Hi, we want to add a drawing robot to our learning range for ages four and up: a little character with a head and a waist that stands at the edge of a sheet of paper, looks at a printed card, talks the child through it and draws the picture with a felt pen on an arm. It needs three lit buttons on top and a volume and on/off control at the back. Plan on 50,000 a year. Drawings should reach 90 mm across, and the pen must lift at least 3 mm between strokes. It has to take children's own pens, 7 to 10 mm thick and up to 10 g. Ours is hexagonal, 7.2 mm across flats and 135 mm long.

Not counting the arm, keep it under 170 mm high and 130 mm front to back, and under 600 g in all. It charges from 5 V USB with our Micro-B cable and should run 5.5 hours of lessons on a charge. Budget an average of 1.7 W at the battery. Children will lean on the head (50 N), shove the arm sideways (20 N) and knock the toy off tables. A knocked arm should go back by hand. It must pass EN 71-1 and EN IEC 62115, and our returns desk must be able to change the battery with just a screwdriver, peeling nothing off.

The factory cost has to land around 15 dollars, pen and battery included. It will be made under contract by a toy moulder with a hand assembly line. They do no machining after moulding, and nobody on the line can adjust or calibrate each robot.

---

**Getting a pen across 90 mm of paper**

The pen weighs 0.1 N at most, so the arm's own weight, play and cost matter more than strength. I place the drawing 150 mm ahead of the body's axis and allow a 100 mm circle. A gantry would need a frame around the paper, which won't fit a 130 mm body. An arm with a motor at its elbow is simpler to steer, but a 41 g geared motor 113 mm out adds a bending load of 0.40 N × 113 mm = 45 N mm at the shoulder, and its wires must pass a moving joint.

I choose a flat five-bar linkage instead. Both motors stay in the body and no wire enters the arms. The shoulders are 25 mm apart, the upper arms 113 mm and the forearms 115 mm long. The farthest point of the circle is 200 mm from a shoulder, against 228 mm of straight reach. Around the whole circle each shoulder works between about 19 and 71 degrees out from straight ahead, inside its 0 to 90. The firmware must never send both arms sideways at once, because a forearm would then meet the body's trim.

**Cheap motors without their play**

At 15 dollars, three identical 5 V geared steppers (28 mm can, 1:64, 34 N mm) are the obvious buy. Their gears have play, and each degree of it moves an elbow by 113 × 0.0175 = 2 mm. Encoders on the output would cost more and still leave the arm loose. A torsion spring under each arm holds the gears against one flank: 0.5 mm music wire, wound 245 degrees with the arm straight ahead. It gives about 14 N mm there and 19 N mm with the arm sideways. I estimate pen drag and joint friction at 12 N mm, or 14 with the heaviest pen. The worst sum is 19 + 14 = 33 of the motor's 34 N mm. That is thin, and it needs testing. The spring must also outdo the drag to hold the flank: 19 degrees out that is 15 against 14 N mm. A stronger or weaker spring helps one only at the other's cost, so if either fails, friction must come down.

Nobody can calibrate on the line, so each robot finds its own zero. Both arms run in to straight ahead, which they can do from any pose. A tail on each arm closes a switch in the last 12 degrees and then meets a moulded stop. From there the processor counts steps.

**Lifting the pen**

A lifter at the pen would put weight and wires at the far end. I tip the whole deck that carries the shoulders instead, on a 3 mm crosswise pin 25 mm behind them. The third stepper turns an acetal cam of 4 mm throw under the deck, 41 mm ahead of the pin, which lifts it 1.6 degrees. At the near edge of the 100 mm circle, 125 mm from the pin, that is 125 × 0.028 = 3.5 mm, and at the far edge 6.4 mm. The slot in the shell is 13 mm high between its trims, so the 7 mm bars keep about 1 mm at full lift.

With the pen down the cam leaves the deck, and weight alone presses the pen on the paper. The bare linkage would press too hard, so a counterspring of about 6 N, 9 mm behind the pin, takes off 54 N mm. It also seats the deck's two vees on the pin without play. I expect 0.13 to 0.21 N at the tip, to be tested.

**Arms that come off before they break**

A rigid arm passes every knock to the gears, and a slipping clutch loses the zero. I split each upper arm 75 mm from the shoulder, in a round boss. The outer link lies in a notch with 25 degree flanks, which centre it without play and let it ride out when it is hit. A pair of 8 × 4 mm magnets pulls it home, with an estimated 6.5 N across 2.3 mm. Loose magnets are the worst hazard in a toy, so each sits in a blind bore behind a lid welded in with ultrasound.

The elbows are moulded journals with 0.12 mm of play. A small spring under each screw's head keeps the joint's 12.6 mm thrust ring flat, so the pen doesn't rock. At the pen, a sleeve with a 10.4 mm bore is bonded into one forearm's ring, and the other forearm's ring turns on it. An M4 thumb screw runs in a nut dropped into a slot, so nothing has to be tapped. It reaches a 7 mm pen with 1.6 mm to spare under its knob.

**Shells and processes**

At 50,000 a year, tools pay for themselves and every plastic piece is injection moulded. ABS serves for shells, deck and links, at 2 mm for the main walls. The parts that pass light are polycarbonate. The bars are hollow underneath to keep walls even and weight down. The drawn-in waist is its own ring, so that body and base leave their tools without slides for it. The gates of dome, waist ring and lower trim lie on hidden rims with reliefs opposite, so nobody has to trim them flush. The foot and cell pads are die cut and the springs coiled. Motors, magnets, speaker, camera and cell are bought. All tapping screws are 2.6 × 8 mm, in two head shapes.

The arms' slot runs a little more than half way round, so the head stands on a bridge at the rear. Two hollow posts in the body reach up to bosses in the dome. When a child leans on the crown 13.5 mm ahead of the axis, the dome wants to tip about the front of its rear rim, 30 mm behind the load. The screws are 10 mm behind that edge, so each takes up to 50 × 30 / 10 / 2 = 75 N, with 6 mm of screw in its boss.

**Power, leads and assembly**

The cell is a protected 18650 of 3.7 V and 2.6 Ah, low in the base. 9.62 Wh / 1.7 W = 5.7 hours. USB either charges the cell or feeds the robot, never both. Leads between base and head climb the rear bridge behind the deck, and the shoulder motors' leads have slack for the tipping. Motor plugs have five ways, and the two-wire leads of eye, speaker and home switches have different plug families, so no lead fits a socket with other pins.

Chassis, lift motor and deck are built as one unit and screwed into the body from below. Torsion springs, stubs and their keeper go in from above, then the head floor, main board and dome. Band and base follow. The linkage is built aside and laid on the stubs last. The foot pad is notched round the four base screws, so the battery is reached by those four and the two of its clamp.

**Check against the brief**

- Drawing 90 mm across: met, a 100 mm circle is in reach.
- Pen lift 3 mm: to be tested. The geometry gives 3.5 mm at the nearest point, but the arms' flex takes some of it. If it takes over 0.5 mm, the cam needs more throw.
- Pens of 7 to 10 mm: met. Pens of 10 g: to be tested, as motor and elbow springs are near their limits.
- Three lit buttons, volume and on/off at the back: met, with a light guide round the buttons and a switched volume control behind the knob.
- Reading cards and talking: to be tested with the firmware.
- Height: met, 153 mm over the buttons. Depth: met, 116.5 mm over the rear knob.
- Mass: met, 516 g.
- 5 V Micro-B charging: to be tested with the charger. The port's 7.4 × 2.5 mm window passes the plug's 6.85 × 1.8 mm shell.
- 5.5 hours: to be tested. The 5.7 hours hold only if the converter's losses stay within the 1.7 W. 5.5 hours take 9.35 / 9.62 = 97% of a new cell, which ageing soon eats up, so the cell must be larger or the robot draw less.
- 50 N on the head: to be tested. The screws are lightly loaded, at 75 N / (π × 2.6 × 3.6 mm of full thread) = 2.6 MPa where ABS bears some 20 in shear, but the shell round the button openings is unproven. The caps stand 0.3 mm proud and sink 0.25 mm, so a palm also loads the switches, and the caps need a stop.
- 20 N on an arm: not met. Only with the arm straight ahead does the tail take a push, against its stop, and its strength for at least 1500 / 12 = 125 N is still to be worked out. Any other sideways push on a stub loads the gears, with the outer link on or off, and that is the weak spot: 20 N × 75 mm = 1500 N mm, on a drive that gives 34. Before release each stub needs a clutch that slips above 34 N mm but below what the gears bear. That limit is still to be measured, and room for the clutch has to be found, as the hub is 8 mm across and the shaft in it 5 mm. This costs a piece per shoulder, and after a slip the arms must run in again to find their zero. The model doesn't have these clutches yet.
- Knocked arm refitted by hand: met by the couplings. Falls: to be tested.
- EN 71-1 and EN IEC 62115: to be tested.
- Battery change: met, six screws and nothing peeled.
- No machining, no calibration: met.
- 15 dollars: not costed. Quotes for tools, bought parts and assembly must be added up before release. Three equal motors, homing without encoders and one size of tapping screw serve it.
- 50,000 a year: the moulded pieces suit it.

design.py (build123d, millimetres) builds the pieces and their assembly, and ends with product, the parts list, where each made piece names the folder of its shop programs. Its other words: bodies: what moves as one, the first standing still; joins: how the copies of a body hold; joints: a tree, each at 0 in the pose drawn; after: joints that move first; holds_by: the pair that keeps a setting, or hand, or load; stops: copies that meet at the end of a range; loops: pins that close a linkage; followers: pushed along until they touch; springs: their two ends; cables: drawn only; order: each copy with the way it comes from, and how far; show: about six seconds of the product at work; comes_out: pulls right out; yearly: how many are made in a year; spec: the ratings, loads, sizes and flows of such a product; drives: what moves each axis; tools: tool points with their payload. Part 1 of 3:

FILE: design.py
import functools
import math

from build123d import *


# The robot looks along -y. Left is its own left, +x.

# Moulding
WALL = 2
DRAFT, FIT_DRAFT = 0.8, 0.55  # of walls, and of bores and journals
CORNER_R, ROOT_R = WALL / 2, WALL / 4  # the body's inside corners: under its shelf, and where more would make the skin sink
GATE, GATE_IN = (2.2, 1.1), 0.6  # a gate on a rim, and how far its middle lies from the inner edge
GATE_FLAT = 0.6  # an edge gate lies on a flat, so far inside the outline
BOSS_D = 5.6  # screw boss
PILOT_D, CLEAR_D = 2.1, 2.9  # holes for the 2.6 tapping screws
SCREW_D, SCREW_L = 2.6, 8
WELL_D = 5.8  # room for a screw's head in a hollow post
FLANGE_D = 6.6  # head of the washer-head screws

# Skin: a cone of TAPER that ends in a round shoulder and a flatter crown
OVERALL_H, BUTTON_PROUD = 153, 0.3
HEIGHT, BODY_R, TAPER = OVERALL_H - BUTTON_PROUD, 52.5, 1.8
DOME_R, CROWN_ANGLE = 46, 22
CREASE_Z = 33.5  # the widest line
BAND_LO, BAND_HI = 29.5, 48
WAIST_Z, WAIST_R, WAIST_TOP = 40, 51.3, 45
BASE_Z, BASE_FLAT_R, BASE_TOP_R = 1, 40, 52
BASE_TURN, BASE_CORNER_R, BASE_FLANK_R = (49.6, 11), 13.5, 100  # where the base's corner meets its flank, and their radii
PAD_R, PAD_T, PAD_NOTCH = 39, 1.5, 8
SEAM_Z, SLOT_HALF = 71.5, 11  # the slot's middle, and its half height with the trim
SLOT_END = 6.5  # degrees behind the x axis at which the slot's round ends are centred
SLOT_LO, SLOT_HI = SEAM_Z - SLOT_HALF, SEAM_Z + SLOT_HALF
TRIM_H, TRIM_IN_R = 4.5, 45.4
TONGUE_R, TONGUE_W, TONGUE_H = 48, 1.4, 2  # locates the lower trim
TRIM_GATE_R, TRIM_LIP_H = 50, 1.6  # the lower trim's gate, and the upper trim's lip
KNOB_Z, KNOB_D, KNOB_FROM, KNOB_TO = 66, 13.6, 47.1, 64
KNOB_FLANGE_D, KNOB_FLANGE_T = 15.6, 1.2  # traps the knob behind the shells
DIP_TOP, DIP_FOOT = 17.5, 9.5  # half widths of the seam's dip at the knob
DOME_GATE_ANGLE, RELIEF_ARC = 80.5, 5  # the dome's gate lies beside the knob
RELIEF_LIP, RELIEF_H = 0.65, 0.8  # what the gates of dome, band and lower trim leave stands free in reliefs of the body, behind so much of its wall
SPRUE_AT, SPRUE_D = (13, 33), 3  # the body's sprue, under its shelf; it is cut level with the rim, over a hole in the chassis

# Eye and grille, on one level
EYE_Z, EYE_R, EYE_TILT = 106, 20.3, 7.5
EYE_FRONT, EYE_SINK = 48.2, 1.1  # the bezel's face from the body's axis, and the depth of its seat
WINDOW_R, WINDOW_T, WINDOW_SAG = 17, 1.5, 1.6
WINDOW_LAND_R = 14  # the window's seat reaches in past the bezel's bore, and is gated there
BEZEL_R, BEZEL_BORE_R, BEZEL_BACK = 19.1, 15.8, 34
EYE_BOARD_FRONT, EYE_BOARD_R = 32, 21.5
EYE_SCREWS = [(-10.5, 0), (10.5, 0)]
EYE_LED_R, EYE_LEDS = 17.6, 8
MASK_FRONT, LENS_D, CAMERA_W, CAMERA_H = 41.5, 5.5, 8.5, 9
MASK_T, WING_T = 1.5, 1.6  # walls of the camera's mask and of the holders' wings
FLEX_SLOT = (0, -7, 9, 2.5)  # x, y, length and width of the flex's way through the eye board
GRILLE_R, GRILLE_HOLE = 18.7, 2.1
GRILLE_HOLES = [(3.2, 6), (6.5, 12), (9.8, 18)]  # radius, count
GRILLE_DIMPLES = [(12.8, 24, 2.1), (16, 24, 1.3)]  # radius, count, diameter
SPEAKER_FRONT, SPEAKER_D, SPEAKER_RIM = 40, 36, 1.2
CAMERA_EAR_X, SPEAKER_EAR_X, EAR_Y, EAR_Z = 26.5, 24, 27, 112  # where the camera and speaker holders are screwed to the dome

# Buttons
BUTTON_PITCH, BUTTON_Y, BUTTON_D, RING_D = 17, -3.5, 10.4, 13.4
BUTTON_XS = (-BUTTON_PITCH, 0, BUTTON_PITCH)
BUTTON_TRAVEL, KEY_X = 0.25, 7.6
BUTTON_PLAY = 0.35  # a cap lies on its switch and may rise so far
GUIDE_Z, GUIDE_T = 137.5, 2.5
GUIDE_EARS = [(0, BUTTON_Y - 16), (0, BUTTON_Y + 16)]
BUTTON_SCREWS = [(-BUTTON_PITCH / 2, BUTTON_Y - 8.5), (BUTTON_PITCH / 2, BUTTON_Y + 8.5)]
BUTTON_BOARD = (52, 25)
BUTTON_BOARD_TOP = 131.2

# Head floor and bridge
FLOOR_Z, FLOOR_T = 78.6, 1.8
FLOOR_RIBS = [(13, -32, 39.5), (24, -28, 28)]  # x and ends
HEAD_POST_AT, HEAD_POST_TOP, HEAD_POST_D = (43, 39), 112, 8.2  # radius and angle of the two hollow posts that tie the dome to the bridge
FLOOR_SCREW_AT = (43, 74.5)  # radius and angle
CABLE_WAY, CABLE_WAY_AT = (15.5, 7), (43.7, 57.5)  # passes a five-way XH plug; radius and angle
LEAD_LOOP = 4  # of the leads over their plugs
FLOOR_WINDOW = (0, 31, 21, 11)  # x, y, length and width of the way for the knob and switch leads
BACK_WALL_Y, BACK_WALL_TOP = 15.2, 72.7
BRIDGE_Y = 19  # the bridge's shelf begins here

# Boards
BOARD_T = 1.6
MAIN_BOARD, MAIN_Z = (62, 50), 87.5
MAIN_SCREWS = [(s * 27, y) for y in (-21, 21) for s in (1, -1)]
POWER_Z = 12
POWER_OUTLINE = [(21, 16), (21, 39.5), (9, 46), (-9, 46), (-21, 39.5), (-21, 16)]
POWER_SCREWS = [(17, 20), (-17, 20), (10.5, 40), (-10.5, 40)]
USB_OPENING, USB_UP = (12, 9), 1.3  # the recess takes the grip of a USB Micro-B plug
USB_WINDOW, USB_WALL = (7.4, 2.5), (46.75, 48)  # the recess's back wall passes only the plug's 6.85 x 1.8 shell
LAMP_HOLE_X, LAMP_HOLE_D = 5.1, 1  # for the charger's two lamps
KNOB_BOARD, KNOB_BOARD_Y = (36, 16), 33
VOLUME_PINS, VOLUME_PITCH = 6, 2.5  # the volume control's two rows of terminals

# Chassis, deck and lift
CHASSIS_R, CHASSIS_Z = 49.75, BAND_HI - WALL
CHASSIS_SCREWS = [(32.7, -32.7), (-32.7, -32.7), (44.6, 12), (-44.6, 12)]
BASE_POSTS, BASE_POST_TOP = [(26, -24), (-26, -24), (29.5, 19.5), (-29.5, 19.5)], 38
DECK_R, DECK_Z = 43, 63.5
DECK_BEND, DECK_RISE = -7.5, 3.5  # in front of this y the deck rises by so many degrees
DECK_TAIL = (26, 28.5)  # half width and end of the deck behind its wall
HINGE_Y, HINGE_Z, HINGE_D, HINGE_L = 25, 53.5, 3, 60
DECK_LUG_X, CHASSIS_LUG_X, LUG_T = 22.5, 26, 3.4
VEE_D = 3.3  # the deck hangs on the pin by two vees, with this much room under them
LIFT_FACE_Y, LIFT_EAR_Z = -22, 42.3  # the lift motor's face and screws
SPIGOT_D, SPIGOT_L = 4, 0.7  # these stand in the lift motor's ears
CAM_R, CAM_THROW, CAM_T, CAM_FINGER = 8, 4, 3.5, 16
CAM_DOWN, CAM_UP = 19, 17  # degrees from where the pen is set on the paper: to leave the deck free, and to lift it
TIP_STOP = 2.1  # degrees by which the deck tips up once the linkage is taken off
CUP_Y, CUP_FLOOR, CUP_RIM, CUP_BORE, CUP_WALL = 34, 44, 57, 7.5, 1.3  # the counterspring's cup behind the hinge
CELL_D, CELL_L, CELL_Y, CELL_Z = 18.6, 68, -2, 14  # a protected 18650 pack
CELL_SCREWS = [(0, CELL_Y - 13.5), (0, CELL_Y + 13.5)]
FOAM, FOAM_R, FOAM_T, FOAM_SQUEEZE = (15, 12), 1, 3, 1

# Geared stepper, 28 mm can
CAN_D, CAN_H, CAN_OFFSET = 28, 19, 8
MOTOR_EARS, MOTOR_EAR_W, MOTOR_EAR_T, MOTOR_HOLE = 35, 7, 0.8, 4.2
MOTOR_BOSS_D, MOTOR_BOSS_H, MOTOR_COVER_W, MOTOR_COVER_OUT = 9, 1.5, 14.6, 17
SHAFT_D, SHAFT_L, FLATS, FLATS_L = 5, 10, 2.95, 6  # the flats are sold as 2.9 to 3
GRIP, FLATS_GRIP, SEAT_L = 0.04, 0.09, 2.9  # interference on pins and across the motors' flats, and the length that grips
MOTOR_Z = DECK_Z - 9  # the shoulder motors' faces

# Home switch, 13 x 6 with lever
SWITCH_L, SWITCH_H, SWITCH_T, SWITCH_PITCH, SWITCH_HOLE, SWITCH_PINS = 12.8, 6.5, 5.8, 6.5, 2, 5.08
LEVER_AT, LEVER_L, LEVER_SLOPE, LEVER_TRAVEL = (-5.4, 5.3), 10.8, 12.5, 12.5
LEVER_T, LEVER_SPARE = 0.3, 0.5  # degrees of the lever's travel that are left at the arm's stop
SWITCH_Z = BACK_WALL_TOP - SWITCH_T

# Linkage
SHOULDER_X, ARM_Z = 12.5, 71.5
STUB_L, UPPER_L, FORE_L = 75, 113, 115
SWING = 90  # of each shoulder, from straight ahead to sideways
LEFT_OUT, RIGHT_OUT = 24, 27.5
BAR_W, BAR_H, BAR_R = 11, 7, 2
CHANNEL_W, RIB_T, RIB_PITCH = 6, 1.2, 20  # the bars are hollow underneath
HUB_D, HUB_R = 8, 6.5
TAIL_L, TAIL_W, TAIL_R, TAIL_STEP, TAIL_DEPTH = 12, 5, 1, 5.5, 6.5  # the stub's tail works the home switch and meets the stop
GUSSET = [(3.4, 5.2), (8.6, 2.3)]  # spreads the tail's root over the hub: distances behind the axis, and half widths there
STOP_FRONT, STOP_WEB = 7.2, 2.5  # where the deck's stop begins, and the web that backs it
KEEPER_Y, KEEPER_SEAT, KEEPER_GAP, KEEPER_T, KEEPER_R = 9, 72.4, 0.4, 1.6, 6
COUPLING_D, COUPLING_H, COUPLING_EDGE = 15.5, 7, 3.5
NOTCH_R, NOTCH_X, NOTCH_W, NOTCH_LEAN = 6, 3.6, 10.8, 10  # the notch runs round a core of this radius, as far as this x
NOTCH_FLANK = 25  # degrees: the flanks centre the link without play, and let it ride out when it is knocked
RECESS, KEY_H = (6.6, 3.8), 0.6  # the key's and the recess's ends are ramps of 45 degrees
LID_D, LID_LUGS, LID_T, LID_SINK = 9.8, (12.4, 3), 1.1, 0.05
MAGNET_D, MAGNET_H = 8, 4  # grade N48: through both lids a pair pulls with 6.5 N
ELBOW_D, ELBOW_H, ELBOW_BLEND, LAYER = 17.5, 7.4, 2.5, 7.8
JOURNAL_D, CAP_D, CAP_T = 5.3, 9.4, 1.1
THRUST_D, THRUST_BORE, BUSH_D, BUSH_H, ELBOW_WEB = 12.6, 10.2, 8, 5, 1.2  # the lower link's thrust ring, and its bush, which stands up in the upper link
HOLDER_D, LOWER_RING, UPPER_RING = 21, (-4, 11.3), (-4.1, 3.9)  # the rings' ends, from their bars' middles
PEN_BORE, SLEEVE_D, SLEEVE_TOP_D, SLEEVE_TOP_H = 10.4, 12.9, 13.9, 1.5
SLEEVE_FOOT_D, LEDGE_H, TOOTH_W, TOOTH_H = 12.5, 1.2, 2.4, 2  # the sleeve stands on a ledge in the lower ring, and a tooth clocks it
CLAMP_ANGLE, CLAMP_Z, CLAMP_W, CLAMP_OUT = 35, 5.2, 10.5, 13.6
NUT_AF, NUT_T, NUT_AT = 7, 3.2, 8  # ISO 4032 M4
THUMB_L, THUMB_HOLE, THUMB_D, THUMB_T, THUMB_SINK = 16, 4.6, 16.4, 7, 2.6
PEN_AF, PEN_L = 7.2, 135
RUN = 0.12  # play of the moulded journals, which are greased
HUB_RUN = 0.25  # and of a stub's hub in the deck, before the motor's flats swell it

# Torsion springs
WIRE_D, COIL_R, COIL_TURNS, SPRING_H = 0.5, 4.6, 6, 3.3  # music wire, EN 10270-1 DH
SPRING_PRELOAD = 245  # degrees with the arm straight ahead: 14 to 19 N mm over the swing
LOWER_LEG, UPPER_LEG, SPRING_LUG_X, TUNNEL_H = 24, 14, 33, 1.9
PEG_X, PEG_D, PEG_L = 12, 2.4, 2.2
CATCH_AT, CATCH_D, CATCH_PAST = 13, 2, 3  # a shouldered pin in a hole of the deck parks the wound upper leg, so many degrees past the arm's stop, until the stub is on
CRADLE_D, CRADLE_H, CRADLE_ANGLE = 1.6, 2.4, 35  # two pins keep the parked coil over the bearing

# Compression springs: wire, outside, active coils, free and fitted length
ELBOW_SPRING = (0.4, 6.4, 2.5, 7.8, 3)  # 2.2 N hold the thrust ring flat against 14 N mm, with 2 N mm of friction
COUNTERSPRING = (0.55, 7, 7, 27, SLOT_LO - WALL - CUP_FLOOR)  # 6 N seat the hinge and take 54 N mm off the pen


def sin(a):
    return math.sin(math.radians(a))


def cos(a):
    return math.cos(math.radians(a))


def tan(a):
    return math.tan(math.radians(a))


def polar(r, a, start=(0, 0)):
    return (start[0] + r * cos(a), start[1] + r * sin(a))


def wall_r(z):
    return BODY_R - (z - CREASE_Z) * tan(TAPER)


CROWN_MORE = (wall_r(HEIGHT - DOME_R) - DOME_R / cos(TAPER)) / (sin(CROWN_ANGLE) - (1 - cos(CROWN_ANGLE)) * tan(TAPER))
CROWN_CENTRE = (0, HEIGHT - DOME_R - CROWN_MORE)
DOME_CENTRE = polar(CROWN_MORE, 90 - CROWN_ANGLE, CROWN_CENTRE)
TRIM_LIP_R = wall_r(SLOT_HI) - WALL - 0.15
FLOOR_R = wall_r(FLOOR_Z + FLOOR_T) - WALL - 0.2
LIFT_SHAFT_Z = LIFT_EAR_Z + CAN_OFFSET
CAM_Y = LIFT_FACE_Y + SHAFT_L - FLATS_L
CAM_CENTRE = polar(CAM_THROW, (CAM_DOWN - CAM_UP) / 2)
DIP, LIFT = (math.degrees((CAM_THROW * sin(side * (CAM_DOWN + CAM_UP) / 2) - CAM_CENTRE[1]) / (HINGE_Y - CAM_Y - CAM_T / 2)) for side in (-1, 1))
CLAMP_BAR_Z = CELL_Z + CELL_D / 2 + FOAM_T - FOAM_SQUEEZE
SHOULDER_SCREWS = [(s * (SHOULDER_X + CAN_OFFSET), t * MOTOR_EARS / 2) for s in (1, -1) for t in (1, -1)]
HOLDER_EARS = [(s * x, t * EAR_Y) for x, t in ((CAMERA_EAR_X, -1), (SPEAKER_EAR_X, 1)) for s in (1, -1)]
HEAD_POSTS, FLOOR_SCREWS, CABLE_WAYS = ([polar(r, a), polar(r, 180 - a)] for r, a in (HEAD_POST_AT, FLOOR_SCREW_AT, CABLE_WAY_AT))
SWITCH_X = SHOULDER_X + (TAIL_W + LEVER_T) / 2 + LEVER_L * sin(LEVER_SPARE) + LEVER_AT[1]
KEEPER_Z = ARM_Z + BAR_H / 2 + KEEPER_GAP
JOURNAL_L = ELBOW_WEB + ELBOW_SPRING[4]  # from the thrust ring down to the screw's head
TUNNEL_Y = COIL_R + WIRE_D / 2 - 0.7
MAGNET_Z = LID_SINK + LID_T  # of each magnet's face from the coupling's
LEG_SKEW = math.degrees(math.asin((COIL_R + WIRE_D / 2 + PEG_D / 2) / PEG_X))
SPRING_Z = DECK_Z + WIRE_D / 2

LEFT_SHOULDER, RIGHT_SHOULDER = (SHOULDER_X, 0), (-SHOULDER_X, 0)
LEFT_ARM, RIGHT_ARM = -90 + LEFT_OUT, -90 - RIGHT_OUT
LEFT_ELBOW, RIGHT_ELBOW = polar(UPPER_L, LEFT_ARM, LEFT_SHOULDER), polar(UPPER_L, RIGHT_ARM, RIGHT_SHOULDER)


def forearm_angles(left, right):
    """The headings of the left and right forearms, from the elbows at left and right to the pen."""
    across = math.degrees(math.atan2(left[1] - right[1], left[0] - right[0]))
    apex = math.degrees(math.acos(math.dist(left, right) / 2 / FORE_L))
    return across - 180 + apex, across - apex


LEFT_FORE, RIGHT_FORE = forearm_angles(LEFT_ELBOW, RIGHT_ELBOW)
PEN_AXIS = polar(FORE_L, LEFT_FORE, LEFT_ELBOW)
CLAMP_WAY = LEFT_FORE + CLAMP_ANGLE
PEN_OFFSET = math.sqrt((PEN_BORE / 2) ** 2 - (PEN_AF * tan(30) / 2) ** 2) - PEN_AF / 2  # the screw pushes the pen to the far side
PEN_AT = polar(-PEN_OFFSET, CLAMP_WAY, PEN_AXIS)
THUMB_AT = PEN_AF / 2 - PEN_OFFSET + THUMB_L

EYE = Plane((0, 0, EYE_Z), x_dir=(1, 0, 0), z_dir=(0, -1, 0))
GRILLE = Plane((0, 0, EYE_Z), x_dir=(-1, 0, 0), z_dir=(0, 1, 0))
EYE_FACE = Location((0, 0, EYE_FRONT), (-EYE_TILT, 0, 0))
UP = (Align.CENTER, Align.CENTER, Align.MIN)
CUT = Mode.SUBTRACT
FAR = 130


# Features that many pieces share

def drum(z0, z1, d, mode=Mode.ADD):
    """A straight round from z0 to z1, at the current places."""
    with Locations((0, 0, min(z0, z1))):
        Cylinder(d / 2, abs(z1 - z0), align=UP, mode=mode)


def frustum(z0, z1, d0, d1, mode=Mode.ADD):
    (z0, d0), (z1, d1) = sorted([(z0, d0), (z1, d1)])
    with Locations((0, 0, z0)):
        Cone(d0 / 2, d1 / 2, z1 - z0, align=UP, mode=mode)


def post(root, tip, d, mode=Mode.ADD):
    """A drafted boss or core pin, d across at its tip."""
    frustum(root, tip, d + 2 * abs(tip - root) * tan(DRAFT), d, mode)


def fit(wide, narrow, d, mode=Mode.ADD):
    """A bore or journal with the least draft, d across at its wide end."""
    frustum(wide, narrow, d, d - 2 * abs(wide - narrow) * tan(FIT_DRAFT), mode)


def hollow(mouth, floor, mouth_d, floor_d, r):
    """A tapered room about z, with the corner between its floor and its wall rounded."""
    with BuildSketch(Plane.XZ) as outline:
        Polygon((0, mouth), (mouth_d / 2, mouth), (floor_d / 2, floor), (0, floor), align=None)
        fillet(outline.vertices().sort_by_distance((floor_d / 2, floor))[0], r)
    revolve(outline.sketch, Axis.Z, mode=CUT)


def root_fillet(at, z, d, r):
    """The round at the root of a boss that is d across; a negative r for one that hangs under its wall."""
    with BuildSketch(Plane((*at, z), x_dir=(1, 0, 0), z_dir=(0, -1, 0))) as outline:
        Polygon((0, 0), (d / 2 + abs(r), 0), (d / 2 + abs(r), r), (0, r), align=None)
        with Locations((d / 2 + abs(r), r)):
            Circle(abs(r), mode=CUT)
    revolve(outline.sketch, Axis((*at, 0), (0, 0, 1)))


def gate_flat(rear):
    """Cuts the current sketch back from its end at y = rear, so that what the gate leaves stands clear"""
    with Locations((0, rear - GATE_FLAT)):
        Rectangle(FAR, FAR, align=(Align.CENTER, Align.MIN), mode=CUT)


def pilot(mouth, end):
    """The hole for a tapping screw, with its lead-in."""
    fit(mouth, end, PILOT_D, CUT)
    frustum(mouth, mouth + math.copysign(0.3, end - mouth), PILOT_D + 0.6, PILOT_D, CUT)


def rib(at, size, root, tip, mode=Mode.ADD, turn=0):
    """A drafted block, of that size at its root."""
    with BuildSketch(Plane((*at, root), x_dir=(cos(turn), sin(turn), 0), z_dir=(0, 0, tip - root))) as outline:
        Rectangle(*size)
    extrude(outline.sketch, abs(tip - root), taper=DRAFT, mode=mode)


def block(x0, x1, y0, y1, z0, z1, mode=Mode.ADD):
    with Locations(((x0 + x1) / 2, (y0 + y1) / 2, (z0 + z1) / 2)):
        Box(abs(x1 - x0), abs(y1 - y0), abs(z1 - z0), mode=mode)


def upright(angle):
    """The plane through the z axis at that angle from x."""
    return Plane((0, 0, 0), x_dir=(cos(angle), sin(angle), 0), z_dir=(sin(angle), -cos(angle), 0))


def along(at, z, way):
    """With z level and pointing that way, and y up."""
    return Plane((*at, z), x_dir=(-sin(way), cos(way), 0), z_dir=(cos(way), sin(way), 0)).location


def turned(points, mode=Mode.ADD, start=0, arc=360):
    """A polygon of (radius, z) turned about z."""
    with BuildSketch(upright(start)) as outline:
        Polygon(*points, align=None)
    revolve(outline.sketch, Axis.Z, arc, mode=mode)


def puck(x, z0, z1, d, lower, upper):
    """A round boss at x, drafted away from z = 0, with its lower and upper edges rounded."""
    flank = [(x + d / 2 - abs(z) * tan(DRAFT), z) for z in sorted({z0, 0, z1})]
    with BuildSketch(Plane.XZ) as outline:
        Polygon((x, z0), *flank, (x, z1), align=None)
        for end, r in ((0, lower), (-1, upper)):
            if r:
                fillet(outline.vertices().group_by(Axis.Y)[end].sort_by(Axis.X)[-1], r)
    revolve(outline.sketch, Axis((x, 0, 0), (0, 0, 1)))


def flatted(less=0.0):
    """The section of the motor's shaft at its two flats."""
    with BuildSketch() as section:
        Circle(SHAFT_D / 2)
        Rectangle(2 * SHAFT_D, FLATS - less, mode=Mode.INTERSECT)
    return section.sketch


def shaft_seat(section, mouth, end):
    """The hole for a shaft of that section: drafted from its mouth up, and straight where it grips."""
    grip = Pos(0, 0, end - SEAT_L) * section
    extrude(grip, SEAT_L, mode=CUT)
    extrude(grip, mouth - end + SEAT_L, taper=-FIT_DRAFT, mode=CUT)


def ceiling(at):
    """The height of the dome's inside over a screw boss."""
    return DOME_CENTRE[1] + math.sqrt((DOME_R - WALL) ** 2 - (math.hypot(*at) + PILOT_D / 2 - DOME_CENTRE[0]) ** 2)


@functools.cache
def skin(inset=0.0):
    """Body and head as one solid, from the waist band up."""
    r = DOME_R - inset
    with BuildPart() as solid:
        with BuildSketch(Plane.XZ):
            with BuildLine():
                Polyline((0, HEIGHT - inset), (0, BAND_HI), (wall_r(BAND_HI) - inset / cos(TAPER), BAND_HI), polar(r, TAPER, DOME_CENTRE))
                CenterArc(DOME_CENTRE, r, TAPER, 90 - CROWN_ANGLE - TAPER)
                CenterArc(CROWN_CENTRE, r + CROWN_MORE, 90 - CROWN_ANGLE, CROWN_ANGLE)
            make_face()
        revolve(axis=Axis.Z)
    return solid.part


def skin_at_eye(inset):
    return EYE.location.inverse() * skin(inset)


def slot_end(side):
    """The plane square to the radius on which a round end of the slot is centred; its x points to the rear."""
    return Plane((0, 0, SEAM_Z), x_dir=(-side * sin(SLOT_END), cos(SLOT_END), 0), z_dir=(side * cos(SLOT_END), sin(SLOT_END), 0))


@functools.cache
def slot():
    """The room of the arms' slot with its trim."""
    with BuildPart() as room:
        block(-FAR, FAR, -FAR, -SLOT_HALF, SLOT_LO, SLOT_HI)
        for side in (1, -1):
            with BuildSketch(slot_end(side)):
                with Locations((-FAR / 4, 0)):
                    SlotCenterToCenter(FAR / 2, 2 * SLOT_HALF)
            extrude(amount=FAR)
    return room.part


@functools.cache
def under_seam():
    """All that lies under the seam between head and body, which dips to the knob."""
    with BuildPart() as room:
        block(-FAR, FAR, -FAR, FAR, 0, SEAM_Z)
        with BuildSketch(Plane.XZ.offset(-FAR)):
            with BuildLine():
                middle = ((DIP_TOP + DIP_FOOT) / 2, (SEAM_Z + KNOB_Z) / 2)
                TangentArc((DIP_TOP, SEAM_Z), middle, tangent=(-1, 0))
                TangentArc((DIP_FOOT, KNOB_Z), middle, tangent=(1, 0))
                mirror(about=Plane.YZ)
                Line((-DIP_FOOT, KNOB_Z), (DIP_FOOT, KNOB_Z))
                Line((-DIP_TOP, SEAM_Z), (DIP_TOP, SEAM_Z))
            make_face()
        extrude(amount=FAR - TRIM_IN_R + 3, mode=CUT)
    return room.part


@functools.cache
def knob_hole():
    with BuildPart() as room:
        with Locations(Location((0, 0, KNOB_Z), (-90, 0, 0))):
            drum(TRIM_IN_R - 3, FAR, KNOB_D + 0.6)
            drum(TRIM_IN_R - 3, KNOB_FROM + KNOB_FLANGE_T + 0.3, KNOB_FLANGE_D + 0.6)
    return room.part


# Shells

def charging_port():
    """The recess for the plug, and the holes in its back wall"""
    face = Plane((0, USB_WALL[1], POWER_Z + BOARD_T + USB_UP), x_dir=(1, 0, 0), z_dir=(0, 1, 0))
    with BuildPart() as port:
        with BuildSketch(face):
            RectangleRounded(*USB_OPENING, 2)
        extrude(amount=FAR)
        with BuildSketch(face):
            RectangleRounded(*USB_WINDOW, 0.5)
            with GridLocations(2 * LAMP_HOLE_X, 0, 2, 1):
                Circle(LAMP_HOLE_D / 2)
        extrude(amount=USB_WALL[0] - USB_WALL[1])
    return port.part


def make_base():
    top = BAND_LO + 2.5
    with BuildPart() as shroud:  # shuts the power board off from the port
        low, high = (POWER_Z + BOARD_T + USB_UP + s * (USB_OPENING[1] / 2 + 1.3) for s in (-1, 1))
        rib((0, USB_WALL[0] + 2), (USB_OPENING[0] + 2.8, 4), low, high)
        frustum(low, high, 2 * BASE_TURN[0] - 2.6, 2 * BASE_TOP_R - 3.4, Mode.INTERSECT)
    with BuildPart() as base:
        with BuildSketch(Plane.XZ):
            with BuildLine():
                inside = (BASE_TURN[0] - WALL, BASE_TURN[1] + 0.6)
                RadiusArc((BASE_FLAT_R, BASE_Z), BASE_TURN, -BASE_CORNER_R)
                RadiusArc(BASE_TURN, (BASE_TOP_R, BAND_LO), -BASE_FLANK_R)
                RadiusArc((BASE_FLAT_R - 0.5, BASE_Z + WALL), inside, WALL - BASE_CORNER_R)
                Polyline((BASE_TOP_R, BAND_LO), (50.15, BAND_LO), (49.95, top), (48.95, top), inside)  # lip for the band
                Polyline((BASE_FLAT_R - 0.5, BASE_Z + WALL), (0, BASE_Z + WALL), (0, PAD_T), (PAD_R + 0.2, PAD_T), (PAD_R + 0.3, BASE_Z), (BASE_FLAT_R, BASE_Z))
            make_face()
        revolve(axis=Axis.Z)
        floor = BASE_Z + WALL
        with Locations(*BASE_POSTS):  # hollow posts for the screws into the chassis
            post(floor, BASE_POST_TOP + 1.5, WELL_D + 2.8)
            post(BASE_Z, BASE_POST_TOP - WALL, WELL_D, CUT)
            drum(BASE_POST_TOP - WALL, BASE_POST_TOP, CLEAR_D, CUT)
            frustum(BASE_POST_TOP, BASE_POST_TOP + 1.5, BOSS_D + 0.2, BOSS_D + 0.7, CUT)
        with Locations(*POWER_SCREWS):
            post(floor, POWER_Z, BOSS_D - 0.4)
            pilot(POWER_Z, floor + 0.5)
        with Locations(*CELL_SCREWS):  # cored from below
            post(floor, CLAMP_BAR_Z, BOSS_D)
            pilot(CLAMP_BAR_Z, CLAMP_BAR_Z - SCREW_L)
            post(BASE_Z, CLAMP_BAR_Z - SCREW_L, CLEAR_D + 0.2, CUT)
        for side in (1, -1):  # the cell's cradle
            rib((side * CELL_L / 3.4, CELL_Y), (1.4, CELL_D + 3), floor, CELL_Z - 4)
            rib((side * (CELL_L / 2 + 1), CELL_Y), (1.4, CELL_D / 2), floor, CELL_Z - 3)
            for dy in (-2.5, 2.5):
                rib((side * (CELL_L / 2 + 4.5), CELL_Y + dy), (7, 1.4), floor - 0.3, CELL_Z - 3)
        with Locations(Location((0, CELL_Y, CELL_Z), (0, 90, 0))):
            drum(-CELL_L / 2, CELL_L / 2, CELL_D, CUT)
        add(shroud.part)
        add(charging_port(), mode=CUT)
    return base.part


def make_foot_pad():
    with BuildPart() as pad:
        with BuildSketch() as outline:
            Circle(PAD_R)
            for at in BASE_POSTS:  # notches leave the base's screws open
                with Locations(Location(at, math.degrees(math.atan2(at[1], at[0]))) * Pos(PAD_NOTCH, 0)):
                    SlotCenterToCenter(2 * PAD_NOTCH, PAD_NOTCH, mode=CUT)
            fillet([v for v in outline.vertices() if math.hypot(v.X, v.Y) > PAD_R - 0.01 and min(math.dist((v.X, v.Y), at) for at in BASE_POSTS) < PAD_NOTCH], 2)
        extrude(amount=PAD_T)
    return pad.part


def make_waist_band():
    with BuildPart() as band:
        with BuildSketch(Plane.XZ):
            with BuildLine():
                ThreePointArc((wall_r(WAIST_TOP), WAIST_TOP), (WAIST_R, WAIST_Z), (BODY_R, CREASE_Z))
                Polyline((BODY_R, CREASE_Z), (BASE_TOP_R, BAND_LO), (50.3, BAND_LO), (50.1, CREASE_Z), (WAIST_R - 1.7, WAIST_Z), (CHASSIS_R + 0.3, BAND_HI),
                         (wall_r(BAND_HI), BAND_HI), (wall_r(WAIST_TOP), WAIST_TOP))
            make_face()
        revolve(axis=Axis.Z)
    return band.part


def deck_outline(more):
    """The deck seen from above, in the current sketch."""
    Circle(DECK_R + more)
    with Locations((0, BACK_WALL_Y + 1.3 + more)):
        Rectangle(FAR, FAR, align=(Align.CENTER, Align.MIN), mode=CUT)
    Rectangle(2 * (DECK_TAIL[0] + more), DECK_TAIL[1] + more, align=(Align.CENTER, Align.MIN))


def cable_ways(mode):
    """The leads' two ways up the bridge, in the current sketch."""
    for side, at in zip((1, -1), CABLE_WAYS):
        with Locations(at):
            RectangleRounded(*CABLE_WAY, 2, rotation=side * (CABLE_WAY_AT[1] + 90), mode=mode)


def head_post_d(z):
    return HEAD_POST_D + 2 * (HEAD_POST_TOP - z) * tan(FIT_DRAFT)


def make_body():
    shelf = SLOT_LO - WALL
    with BuildPart() as body:
        add(skin())
        add(under_seam(), mode=Mode.INTERSECT)
        add(slot(), mode=CUT)
        hollow(BAND_HI, shelf, 2 * (wall_r(BAND_HI) - WALL), 2 * (wall_r(shelf) - WALL), CORNER_R)
        rib((0, TRIM_IN_R + 0.3), (11, 9), shelf, shelf - 2)  # the shelf's floor under the knob
        add(knob_hole(), mode=CUT)
        hollow(SEAM_Z, SLOT_LO, 2 * (wall_r(SEAM_Z) - WALL), 2 * (wall_r(SEAM_Z) - WALL) - 0.3, ROOT_R)
        with BuildSketch(Plane.XY.offset(shelf)):
            deck_outline(1)
            cable_ways(Mode.ADD)
        extrude(amount=WALL, mode=CUT)
        turned([(TONGUE_R - TONGUE_W / 2, SLOT_LO), (TONGUE_R + TONGUE_W / 2, SLOT_LO), (TONGUE_R + TONGUE_W / 2 - 0.1, SLOT_LO + TONGUE_H), (TONGUE_R - TONGUE_W / 2 + 0.1, SLOT_LO + TONGUE_H)], start=182, arc=176)
        for at in CHASSIS_SCREWS:  # bosses for the chassis, tied to the wall
            way = math.degrees(math.atan2(at[1], at[0]))
            rib(polar(49.4, way), (3, 1.6), shelf, BAND_HI, turn=way)
            with Locations(at):
                post(shelf, BAND_HI, BOSS_D - 0.4)
                pilot(BAND_HI, shelf)
        with BuildSketch(Plane.XZ) as relief:  # for the band's gate, however the band is turned
            lip = wall_r(BAND_HI) - RELIEF_LIP
            Polygon((CHASSIS_R, BAND_HI), (lip, BAND_HI), (lip - 0.1, BAND_HI + RELIEF_H), (CHASSIS_R, BAND_HI + RELIEF_H), align=None)
            fillet(relief.vertices().group_by(Axis.X)[-2], ROOT_R)
        revolve(axis=Axis.Z, mode=CUT)
        lip = wall_r(KNOB_Z) - RELIEF_LIP  # and for the dome's gate
        turned([(TONGUE_R, KNOB_Z - RELIEF_H), (lip - 0.1, KNOB_Z - RELIEF_H), (lip, KNOB_Z), (lip, SEAM_Z), (TONGUE_R, SEAM_Z)], CUT, DOME_GATE_ANGLE - RELIEF_ARC / 2, RELIEF_ARC)
        rib((0, -TRIM_GATE_R), (GATE[0] + 2, 2 * (wall_r(SLOT_LO) - RELIEF_LIP - TRIM_GATE_R)), SLOT_LO, SLOT_LO - RELIEF_H, CUT)  # and for the lower trim's
        with Locations(SPRUE_AT):
            post(shelf, BAND_HI, SPRUE_D)
        for at in HEAD_POSTS:  # they reach up into the dome, and webs tie them to the wall
            with Locations(at):
                fit(SLOT_LO, HEAD_POST_TOP + 1.5, head_post_d(SLOT_LO))
            fillet(body.edges(Select.LAST).group_by(Axis.Z)[0], ROOT_R)
            way = math.degrees(math.atan2(at[1], at[0]))
            for side in (1, -1):
                rib(polar(2.7, way + side * 90, polar(47.8, way)), (4.4, 1.5), SLOT_LO, SEAM_Z - 0.3, turn=way)
            rib((at[0] + math.copysign(2, at[0]), BRIDGE_Y + 2.5), (1.6, 6), SLOT_LO, FLOOR_Z - 0.3)
            with Locations(at):
                fit(shelf, HEAD_POST_TOP - WALL, head_post_d(shelf) - 2.7, CUT)
                drum(HEAD_POST_TOP - WALL, HEAD_POST_TOP, CLEAR_D, CUT)
                frustum(HEAD_POST_TOP, HEAD_POST_TOP + 1.5, BOSS_D - 0.2, BOSS_D + 0.4, CUT)
        with Locations((0, CUP_Y)):  # centres the counterspring
            frustum(shelf, shelf - 2.5, 5.5, 4.8)
            post(shelf - 2.5, shelf, 2.8, CUT)
        with Locations(*FLOOR_SCREWS):  # sockets for the head floor's legs
            post(SLOT_LO, SLOT_LO + 2, BOSS_D + 3)
            frustum(SLOT_LO, SLOT_LO + 2, BOSS_D + 0.2, BOSS_D + 0.8, CUT)
            drum(shelf, SLOT_LO, CLEAR_D, CUT)
        for side in (1, -1):
            rib((side * 39, BRIDGE_Y - 0.5), (9, 1.6), SLOT_LO, FLOOR_Z)  # closes the slot's back wall beside the deck, and carries the head floor
        for side in (1, -1):  # grooves for the knob board
            at = (side * KNOB_BOARD[0] / 2, KNOB_BOARD_Y - BOARD_T / 2)
            rib(at, (3.6, 5), SLOT_LO, SEAM_Z - 2)
            rib((at[0] - side * 1.3, at[1]), (3.1, BOARD_T + 0.35), SEAM_Z - 2, SLOT_LO, CUT)
    return body.part


def trim(outer_r, lean):
    """Half of the slot's trim, lying on z = 0 with its ends turned up; lean is the skin's slope over it."""
    with BuildSketch(upright(SLOT_END)) as section:
        with BuildLine():
            crest = (outer_r - TRIM_H, TRIM_H)
            TangentArc(crest, (outer_r, 0), tangent=(1, 0))
            Polyline((outer_r, 0), (TRIM_IN_R, 0), (TRIM_IN_R + 0.1, TRIM_H - 0.5), (TRIM_IN_R + 0.6, TRIM_H), crest)
        make_face()
    with BuildPart() as half:
        revolve(section.sketch, Axis((0, 0, SLOT_HALF), upright(SLOT_END).x_dir), 90)
        frustum(-1, SLOT_HALF + 1, 2 * (outer_r + 0.15), 2 * (outer_r + 0.15 - (SLOT_HALF + 2) * tan(lean)), Mode.INTERSECT)
        mirror(about=Plane.YZ)
        revolve(section.sketch, Axis((0, 0, 0), (0, 0, -1)), 180 + 2 * SLOT_END)
    return half.part


def make_lower_trim():
    with BuildPart() as lower:
        add(trim(wall_r(SLOT_LO), TAPER))
        r, w = TONGUE_R, TONGUE_W / 2 + 0.1
        turned([(r - w, 0), (r + w, 0), (r + w - 0.1, TONGUE_H + 0.2), (r - w + 0.1, TONGUE_H + 0.2)], CUT, 181.5, 177)
    return lower.part


def make_upper_trim():
    """Built upside down. Its lip is bonded in the dome, and its ledge lies on the head floor."""
    with BuildPart() as upper:
        add(trim(wall_r(SLOT_HI) + 0.1, DRAFT))
        ledge, r = SLOT_HI - FLOOR_Z - FLOOR_T, TRIM_LIP_R
        turned([(TRIM_IN_R - 1.8, 0), (TRIM_IN_R + 0.5, 0), (TRIM_IN_R + 0.5, ledge), (TRIM_IN_R - 1.7, ledge)], start=182, arc=176)
        turned([(r - 1.4, 0), (r - 1.3, -TRIM_LIP_H), (r - 0.3, -TRIM_LIP_H), (r, 0)], start=182, arc=176)
    return upper.part


DOME_BOSSES = [(at, HEAD_POST_TOP) for at in HEAD_POSTS] + [(at, EAR_Z) for at in HOLDER_EARS] + [(at, GUIDE_Z + GUIDE_T) for at in GUIDE_EARS]


def make_dome():
    with BuildPart() as dents:
        with Locations(EYE):
            drum(BEZEL_BACK, BODY_R, 2 * EYE_R + 0.2)
        with Locations(GRILLE):
            for r, count, d in GRILLE_DIMPLES:
                with PolarLocations(r, count):
                    drum(SPEAKER_FRONT, BODY_R, d)
        add(skin(EYE_SINK), mode=CUT)
    with BuildPart() as groove:
        with Locations(GRILLE):
            drum(SPEAKER_FRONT, BODY_R, 2 * GRILLE_R + 0.6)
            drum(SPEAKER_FRONT, BODY_R, 2 * GRILLE_R - 0.6, CUT)
        add(skin(0.3), mode=CUT)
    with BuildPart() as room:
        add(skin(WALL))
        for at, tip in DOME_BOSSES:
            with Locations(at):
                post(HEIGHT, tip, BOSS_D - 0.4, CUT)
        for at in GUIDE_EARS:  # these keep the light guide from rocking
            rib(at, (16, 1.5), HEIGHT, GUIDE_Z + GUIDE_T, CUT)
    with BuildPart() as dome:
        add(skin())
        for opening in (room.part, under_seam(), slot(), knob_hole()):
            add(opening, mode=CUT)
        for at, tip in DOME_BOSSES:
            with Locations(at):
                pilot(tip, ceiling(at))
        with Locations(*[(x, BUTTON_Y) for x in BUTTON_XS]):
            drum(GUIDE_Z, HEIGHT, RING_D + 0.3, CUT)
        with Locations(EYE):
            drum(BEZEL_BACK, BODY_R, 2 * BEZEL_R + 0.2, CUT)
        with Locations(GRILLE):
            drum(SPEAKER_FRONT, BODY_R, GRILLE_HOLE, CUT)
            for r, count in GRILLE_HOLES:
                with PolarLocations(r, count):
                    drum(SPEAKER_FRONT, BODY_R, GRILLE_HOLE, CUT)
        add(dents.part, mode=CUT)
        add(groove.part, mode=CUT)
    return dome.part


def make_head_floor():
    top = FLOOR_Z + FLOOR_T
    with BuildPart() as floor:
        drum(FLOOR_Z, top, 2 * BODY_R)
        rib((0, BACK_WALL_Y), (84, 1.6), FLOOR_Z, BACK_WALL_TOP + 0.8)  # upper half of the slot's back wall
        for side in (1, -1):  # these keep the knob board down
            rib((side * (KNOB_BOARD[0] / 2 - 1.2), KNOB_BOARD_Y - BOARD_T / 2), (1.4, 6), FLOOR_Z, SLOT_LO + KNOB_BOARD[1])
            for x, front, rear in FLOOR_RIBS:
                rib((side * x, (front + rear) / 2), (1.5, rear - front), top, top + 5)
        with Locations(*MAIN_SCREWS):
            post(top, MAIN_Z, BOSS_D - 0.4)
        with Locations(*FLOOR_SCREWS):  # these stand on the body's shelf
            post(FLOOR_Z, SLOT_LO, BOSS_D)
        plate = floor.faces().filter_by(Plane.XY).sort_by(SortBy.AREA)[-2:]
        fillet([edge for face in plate for root in face.inner_wires() for edge in root.edges()], FLOOR_T / 2)  # the roots of all ribs and bosses
        with BuildSketch():
            Circle(FLOOR_R)
            gate_flat(FLOOR_R)
            with Locations((0, BRIDGE_Y)):
                Rectangle(FAR, FAR, align=(Align.CENTER, Align.MAX), mode=CUT)
            Circle(TRIM_IN_R - 0.2)
            cable_ways(CUT)
            with Locations(*HEAD_POSTS):
                Circle(head_post_d(FLOOR_Z) / 2 + 0.2, mode=CUT)
            with Locations(FLOOR_WINDOW[:2]):
                RectangleRounded(*FLOOR_WINDOW[2:], 3, mode=CUT)
        extrude(amount=FAR, mode=Mode.INTERSECT)
        with Locations(*MAIN_SCREWS):
            pilot(MAIN_Z, top - 0.3)
        with Locations(*FLOOR_SCREWS):
            pilot(SLOT_LO, SLOT_LO + SCREW_L)
            post(top + FLOOR_T / 2, SLOT_LO + SCREW_L, CLEAR_D, CUT)
    return floor.part


# Eye, speaker and buttons

def make_eye_bezel():
    with BuildPart() as bezel:
        drum(BEZEL_BACK, BODY_R, 2 * EYE_R)
        add(skin_at_eye(EYE_SINK), mode=CUT)
        post(BODY_R, BEZEL_BACK, 2 * BEZEL_R - 0.45)
        add(skin_at_eye(-0.9), mode=Mode.INTERSECT)
        with Locations(EYE_FACE):
            drum(0, 20, FAR, CUT)
            frustum(-WINDOW_T, 0, 2 * WINDOW_R - 0.5, 2 * WINDOW_R + 0.1, CUT)
        post(BEZEL_BACK, BODY_R, 2 * BEZEL_BORE_R - 0.4, CUT)
    return bezel.part


def make_eye_window():
    with BuildPart() as window:
        with BuildSketch(Plane.XZ):
            with BuildLine():
                edge = (WINDOW_LAND_R - 0.3, 0.3 - WINDOW_T)
                TangentArc((0, WINDOW_SAG), (WINDOW_R, 0), tangent=(1, 0))
                Polyline((WINDOW_R, 0), (WINDOW_R - 0.3, -WINDOW_T), (WINDOW_LAND_R, -WINDOW_T), edge)
                TangentArc((0, WINDOW_SAG - WINDOW_T - 0.2), edge, tangent=(1, 0))
                Line((0, WINDOW_SAG - WINDOW_T - 0.2), (0, WINDOW_SAG))
            make_face()
        revolve(axis=Axis.Z)
    return window.part


def holder_wings(inner, ear_x, z0):
    """Two wings from a holder's ring at z0, each with a slotted ear for an upright screw into the dome."""
    level = EAR_Z - EYE_Z
    for side in (1, -1):
        block(side * inner, side * (ear_x + 4), -4, 4, z0, z0 + WING_T)
        block(side * (ear_x - 4), side * (ear_x + 4), 4, level + 0.1, z0, z0 + WING_T)
        at, root = (side * ear_x, level - WALL / 2), z0 + WING_T / 2
        rib(at, (7.8, WALL + 2 * (root - EAR_Y) * tan(DRAFT)), root, EAR_Y - 3)
        rib(at, (CLEAR_D + 0.1, 2 * WALL), EAR_Y - 3, EAR_Y, CUT)
        with Locations(Location((*at, EAR_Y), (90, 0, 0))):
            drum(-WALL, WALL, CLEAR_D, CUT)


def make_camera_holder():
    """The black mask behind the window, which keeps the lamps' light from the camera."""
    floor, bore, r = MASK_FRONT - MASK_T, 2 * BEZEL_BORE_R - 3.5, MASK_T / 2
    with BuildPart() as holder:
        post(EYE_BOARD_FRONT, MASK_FRONT, 2 * BEZEL_BORE_R - 0.7)
        fillet(holder.edges().group_by(Axis.Z)[-1], r + MASK_T)
        holder_wings(BEZEL_BORE_R - 2, CAMERA_EAR_X, EYE_BOARD_FRONT)
        wing_roots = holder.edges().filter_by(GeomType.CIRCLE).filter_by_position(Axis.Z, EYE_BOARD_FRONT + WING_T / 2, BEZEL_BACK)
        ear_roots = [holder.edges().sort_by_distance((side * CAMERA_EAR_X, EAR_Z - EYE_Z - WALL, EYE_BOARD_FRONT))[0] for side in (1, -1)]
        fillet([*wing_roots, *ear_roots], r)
        hollow(EYE_BOARD_FRONT, floor, bore + 2 * (floor - EYE_BOARD_FRONT) * tan(DRAFT), bore, r)
        for at in EYE_SCREWS:
            root_fillet(at, floor, BOSS_D - 0.4 + 2 * (floor - r - EYE_BOARD_FRONT) * tan(DRAFT), -r)
        with Locations(*EYE_SCREWS):
            post(floor, EYE_BOARD_FRONT, BOSS_D - 0.4)
            pilot(EYE_BOARD_FRONT, floor)
        frustum(floor, MASK_FRONT, LENS_D + 0.2, LENS_D + 0.6, CUT)
    return holder.part

def make_speaker_holder():
    """A ring that carries the speaker by its rim and ducts its sound to the grille"""
    seat = SPEAKER_FRONT - SPEAKER_RIM
    with BuildPart() as holder:
        post(EYE_BOARD_FRONT, BODY_R, SPEAKER_D + 3)
        add(skin_at_eye(WALL + 0.3), mode=Mode.INTERSECT)
        holder_wings(18, SPEAKER_EAR_X, EYE_BOARD_FRONT)
        post(BODY_R, seat, SPEAKER_D + 0.2, CUT)
        turned([(0, EYE_BOARD_FRONT), (17.9, EYE_BOARD_FRONT), (17.7, seat - 2.5), (16.6, seat - 1.2), (16.5, seat), (0, seat)], CUT)
    return holder.part


def make_light_guide():
    top = GUIDE_Z + GUIDE_T
    with BuildPart() as guide:
        with Locations(*[(x, BUTTON_Y) for x in BUTTON_XS]):
            post(top, HEIGHT, RING_D - 0.2)
        add(skin(0.3), mode=Mode.INTERSECT)
        with BuildSketch(Plane.XY.offset(GUIDE_Z)):
            with Locations((0, BUTTON_Y)):
                RectangleRounded(2 * BUTTON_PITCH + 20, 24, 7)
                RectangleRounded(18, math.dist(*GUIDE_EARS) + 8, 4)
            with Locations(*GUIDE_EARS):
                Circle(CLEAR_D / 2, mode=CUT)
        extrude(amount=GUIDE_T)
        with Locations(*[(x, BUTTON_Y) for x in BUTTON_XS]):
            post(GUIDE_Z, HEIGHT, BUTTON_D + 0.3, CUT)
            with Locations((KEY_X, 0)):  # keeps the cap from turning
                post(GUIDE_Z, GUIDE_Z - 2.2, 1.5)
        with Locations(*BUTTON_SCREWS):
            post(GUIDE_Z, BUTTON_BOARD_TOP, BOSS_D - 0.4)
            pilot(BUTTON_BOARD_TOP, top)
    return guide.part


def button_cap(x):
    """The cap at x on the crown; its top follows the dome."""
    flange = GUIDE_Z - BUTTON_PLAY
    with BuildPart() as room:
        post(flange - 1.2, HEIGHT, BUTTON_D - 2.8)
        post(HEIGHT, BUTTON_BOARD_TOP + 5, 2.6, CUT)  # the stem that presses the switch
        add(Pos(-x, -BUTTON_Y) * skin(1.2), mode=Mode.INTERSECT)
    with BuildPart() as cap:
        post(flange, HEIGHT + 1, BUTTON_D - 0.05)
        add(Pos(-x, -BUTTON_Y) * skin(-BUTTON_PROUD), mode=Mode.INTERSECT)
        fillet([e for e in cap.edges() if e.bounding_box().min.Z > GUIDE_Z + 2], 0.5)
        with BuildSketch(Plane.XY.offset(flange)):  # flange and key
            Circle(BUTTON_D / 2 + 1.1)
            with Locations((KEY_X / 2, 0)):
                SlotCenterToCenter(KEY_X, 4)
            with Locations((KEY_X, 0)):
                Circle(0.95, mode=CUT)
        extrude(amount=-1.2)
        add(room.part, mode=CUT)
    return cap.part


def make_right_button():
    return button_cap(-BUTTON_PITCH)


def make_middle_button():
    return button_cap(0)


def make_left_button():
    return button_cap(BUTTON_PITCH)


def make_rear_knob():
    length, r = KNOB_TO - KNOB_FROM, KNOB_D / 2
    with BuildPart() as knob:
        with BuildSketch(Plane.XZ) as outline:
            Polygon((0, 0), (r, 0), (r - length * tan(DRAFT), length), (0, length), align=None)
            fillet(outline.vertices().group_by(Axis.Y)[-1].sort_by(Axis.X)[-1], r - 0.6)
        revolve(axis=Axis.Z)
        drum(0, KNOB_FLANGE_T, KNOB_FLANGE_D)
        frustum(0, 3.9, 7.8, 6.2, CUT)
        with BuildSketch(mode=Mode.PRIVATE) as shaft:  # fits the 6 mm D shaft
            Circle(3 - GRIP)
            with Locations((0, 1.5 - GRIP)):
                Rectangle(8, 4, align=(Align.CENTER, Align.MIN), mode=CUT)
        shaft_seat(shaft.sketch, 3.9, length - 6)
        with Locations((0, -0.5)):
            post(length - 6, length - 3, 3.6, CUT)
    return knob.part


# Chassis, deck and lift

def hinge_lug(x, root, tip, bore):
    rib((x, HINGE_Y), (LUG_T, 7), root, tip)
    extrude(along((x, HINGE_Y), HINGE_Z, 0) * bore, LUG_T, both=True, mode=CUT)


def pin_seat():
    with BuildSketch() as bore:
        Circle((HINGE_D - GRIP) / 2)
    return bore.sketch


def vee_seat():
    """A bore with a square roof, in which the loaded pin lies without play."""
    with BuildSketch() as bore:
        with Locations((0, (HINGE_D - VEE_D) / 2 / sin(45))):
            Circle(VEE_D / 2)
            Rectangle(VEE_D / 2, VEE_D / 2, rotation=45, align=(Align.MIN, Align.MIN))
    return bore.sketch


def make_chassis():
    top = BAND_HI
    with BuildPart() as chassis:
        turned([(CHASSIS_R - 1.6, top), (CHASSIS_R, top), (CHASSIS_R - 0.3, top + 4), (CHASSIS_R - 1.5, top + 4)])  # spigot in the body
        with Locations(*CHASSIS_SCREWS):
            post(top + 4, top, BOSS_D + 5, CUT)
        rib((0, CHASSIS_R), (17, 6), top + 4, top, CUT)  # a gap over the gate's flat
        with BuildSketch(Plane.XY.offset(CHASSIS_Z)):
            Circle(CHASSIS_R)
            gate_flat(CHASSIS_R)
            SlotOverall(81, CAN_D + 3, mode=CUT)  # the shoulder motors hang through here
            with Locations((0, LIFT_FACE_Y - CAN_H / 2 + 0.5)):
                Rectangle(CAN_D + 1, CAN_H + 2, mode=CUT)
            with Locations((0, LIFT_FACE_Y + 4)):
                Rectangle(2 * (CAM_R + CAM_THROW) + 1.6, 10, mode=CUT)
            cable_ways(CUT)
            with Locations(*HEAD_POSTS, *FLOOR_SCREWS):
                Circle(3.2, mode=CUT)  # the driver's way to the head's screws
            with Locations((0, CUP_Y)):
                Circle(CUP_BORE / 2 + CUP_WALL + 1, mode=CUT)
            with Locations(SPRUE_AT):
                Circle(SPRUE_D / 2 + 1, mode=CUT)
            with Locations(*CHASSIS_SCREWS):
                Circle(CLEAR_D / 2, mode=CUT)
        extrude(amount=WALL)
        with Locations(*BASE_POSTS):
            post(CHASSIS_Z, BASE_POST_TOP, BOSS_D)
            pilot(BASE_POST_TOP, CHASSIS_Z)
        for side in (1, -1):
            hinge_lug(side * CHASSIS_LUG_X, top, HINGE_Z + 3.5, pin_seat())
            seat = LIFT_FACE_Y - MOTOR_EAR_T
            rib((side * MOTOR_EARS / 2, seat - 4.5 + 0.05), (5.8, 9), CHASSIS_Z, LIFT_EAR_Z - 2.8)  # lug for the lift motor
            rib((side * MOTOR_EARS / 2, seat - 4.5), (3, 6), top, LIFT_EAR_Z + 2.6, CUT)
            rib((side * MOTOR_EARS / 2, seat + 1.1), (7, 2.2 + 2 * (top - LIFT_EAR_Z) * tan(DRAFT)), top, LIFT_EAR_Z, CUT)  # the mould's way to the spigot
            with Locations(Location((side * MOTOR_EARS / 2, 0, LIFT_EAR_Z), (-90, 0, 0))):
                drum(seat - 0.5, seat + SPIGOT_L - 0.2, SPIGOT_D)
                frustum(seat + SPIGOT_L - 0.2, seat + SPIGOT_L, SPIGOT_D, SPIGOT_D - 0.4)
                fit(seat - 9.1, seat + SPIGOT_L, PILOT_D + 0.1, CUT)
    return chassis.part


def spring_cup():
    """The deck's lever behind the hinge, in which the counterspring stands"""
    outer, front, rear = CUP_BORE + 2 * CUP_WALL, HINGE_Y + HINGE_D / 2 + 0.4, DECK_TAIL[1]
    with BuildPart() as cup:
        with BuildSketch(Plane.YZ):
            Polygon((front - 0.2, DECK_Z - 1.6), (front, CUP_RIM - 7), (rear + 0.3, CUP_RIM - 7), (rear + 0.4, CUP_RIM), (rear, DECK_Z - 1.6), align=None)
        extrude(amount=FAR, both=True)
        rib((0, rear), (14, 8), DECK_Z - 1.6, CUP_RIM - 7, Mode.INTERSECT)
        rib((0, rear + 1), (6, 3), CUP_RIM, CUP_RIM - 7)
        with Locations((0, CUP_Y)):
            post(CUP_RIM, CUP_FLOOR - 1.5, outer)
            post(CUP_RIM, CUP_FLOOR, CUP_BORE, CUT)
    return cup.part


def spring_catches():
    """Where the fitter's two pins stand in the deck, beside the springs' parked upper legs."""
    turn = spring_turn(-CATCH_PAST)
    x, y = polar(CATCH_AT, turn + 180, polar(COIL_R + (WIRE_D + CATCH_D) / 2, turn + 90, LEFT_SHOULDER))
    return [(x, y), (-x, y)]


def make_deck():
    under = DECK_Z - WALL
    with BuildPart() as deck:
        with BuildSketch(Plane.YZ) as side_view:
            foot = [polar(FAR, 180 - DECK_RISE, (DECK_BEND, under)), (DECK_BEND, under), (FAR, under)]
            Polygon(*foot, *[(y, z + WALL) for y, z in foot[::-1]], align=None)
            fillet(side_view.vertices().group_by(Axis.X)[1], 40)
        extrude(amount=FAR, both=True)
        with BuildSketch():
            deck_outline(0)
        extrude(amount=FAR, mode=Mode.INTERSECT)
        fillet([e for e in deck.edges() if e.geom_type != GeomType.LINE and e.bounding_box().min.Z > DECK_Z - 0.1], 1.2)
        root = DECK_Z - 0.1  # of what hangs under the rising part
        rib((0, BACK_WALL_Y), (77, WALL), DECK_Z, BACK_WALL_TOP)  # lower half of the slot's back wall
        rib((0, -3.8), (1.4, 62.4), root, under - 2.6)
        add(spring_cup())
        rib((0, LIFT_FACE_Y + SHAFT_L + 1.2), (4, 1.8), root, LIFT_SHAFT_Z)  # keeps the cam on its shaft
        rib((CAM_CENTRE[0], CAM_Y + CAM_T / 2), (7, 2.4), root, LIFT_SHAFT_Z + CAM_CENTRE[1] + CAM_R)  # rides on the cam
        for side in (1, -1):
            rib((side * (SHOULDER_X + CAN_OFFSET), 3), (1.4, 42), root, under - 4)
            hinge_lug(side * DECK_LUG_X, under, HINGE_Z - 3.5, vee_seat())
            with Locations((side * SHOULDER_X, 0)):  # the hub's bearing, which also centres the motor
                post(under, MOTOR_Z, MOTOR_BOSS_D + 2.8)
                fit(DECK_Z, MOTOR_Z, HUB_D + HUB_RUN, CUT)
                frustum(DECK_Z - 0.2, DECK_Z, HUB_D + HUB_RUN, HUB_D + HUB_RUN + 0.4, CUT)
                frustum(MOTOR_Z, MOTOR_Z + MOTOR_BOSS_H + 0.3, MOTOR_BOSS_D + 0.4, MOTOR_BOSS_D + 0.1, CUT)
            tunnel = (side * SPRING_LUG_X, TUNNEL_Y)  # the spring's lower leg lies under this bridge
            rib(tunnel, (3, 4.4), DECK_Z, DECK_Z + 3.2)
            rib(tunnel, (3.3, 1.5), under, DECK_Z + TUNNEL_H, CUT)
            for turn in (CRADLE_ANGLE, -CRADLE_ANGLE):
                x, y = polar(COIL_R + (WIRE_D + CRADLE_D) / 2 + 0.15, turn, LEFT_SHOULDER)
                with Locations((side * x, y)):
                    post(DECK_Z, DECK_Z + CRADLE_H, CRADLE_D)
            rib((side * (SWITCH_X - 0.7), BACK_WALL_Y), (SWITCH_H + 7.4, 4), BACK_WALL_TOP, SWITCH_Z, CUT)  # seat of the home switch
            rib((side * SWITCH_X, BACK_WALL_Y), (2.3, SWITCH_PITCH + 3), DECK_Z, SWITCH_Z)
            stop = SHOULDER_X + TAIL_W / 2 - (ARM_Z - DECK_Z) * tan(DRAFT)  # the stub's tail meets this rib with the arm straight ahead
            rib((side * (stop + 1), (STOP_FRONT + BACK_WALL_Y) / 2), (2, BACK_WALL_Y - STOP_FRONT), DECK_Z, SWITCH_Z)
            rib((side * (stop + SWITCH_X + 1) / 2, TAIL_L - STOP_WEB / 2), (SWITCH_X - stop - 1, STOP_WEB), DECK_Z, SWITCH_Z - 0.3)
            with Locations(*[(side * SWITCH_X, BACK_WALL_Y + s * SWITCH_PITCH / 2) for s in (1, -1)]):
                drum(SWITCH_Z - 1, SWITCH_Z + 1.8, SWITCH_HOLE + 2 * GRIP)
                frustum(SWITCH_Z + 1.8, SWITCH_Z + 5, SWITCH_HOLE + 2 * GRIP, SWITCH_HOLE - 0.3)
        rib((0, KEEPER_Y + 4), (1.4, 4), DECK_Z, KEEPER_SEAT)  # the keeper's boss, and the key on its web
        rib((0, KEEPER_Y + 3.7), (1.1, 1.6), KEEPER_SEAT, KEEPER_SEAT + 0.8)
        with Locations((0, KEEPER_Y)):
            post(DECK_Z, KEEPER_SEAT, BOSS_D - 0.4)
            pilot(KEEPER_SEAT, DECK_Z)
        with Locations(*spring_catches()):
            drum(under, DECK_Z + WALL, CATCH_D - 0.4, CUT)
        with Locations(*SHOULDER_SCREWS):
            post(root, MOTOR_Z, BOSS_D)
            pilot(MOTOR_Z, DECK_Z - 1.1)
    return deck.part
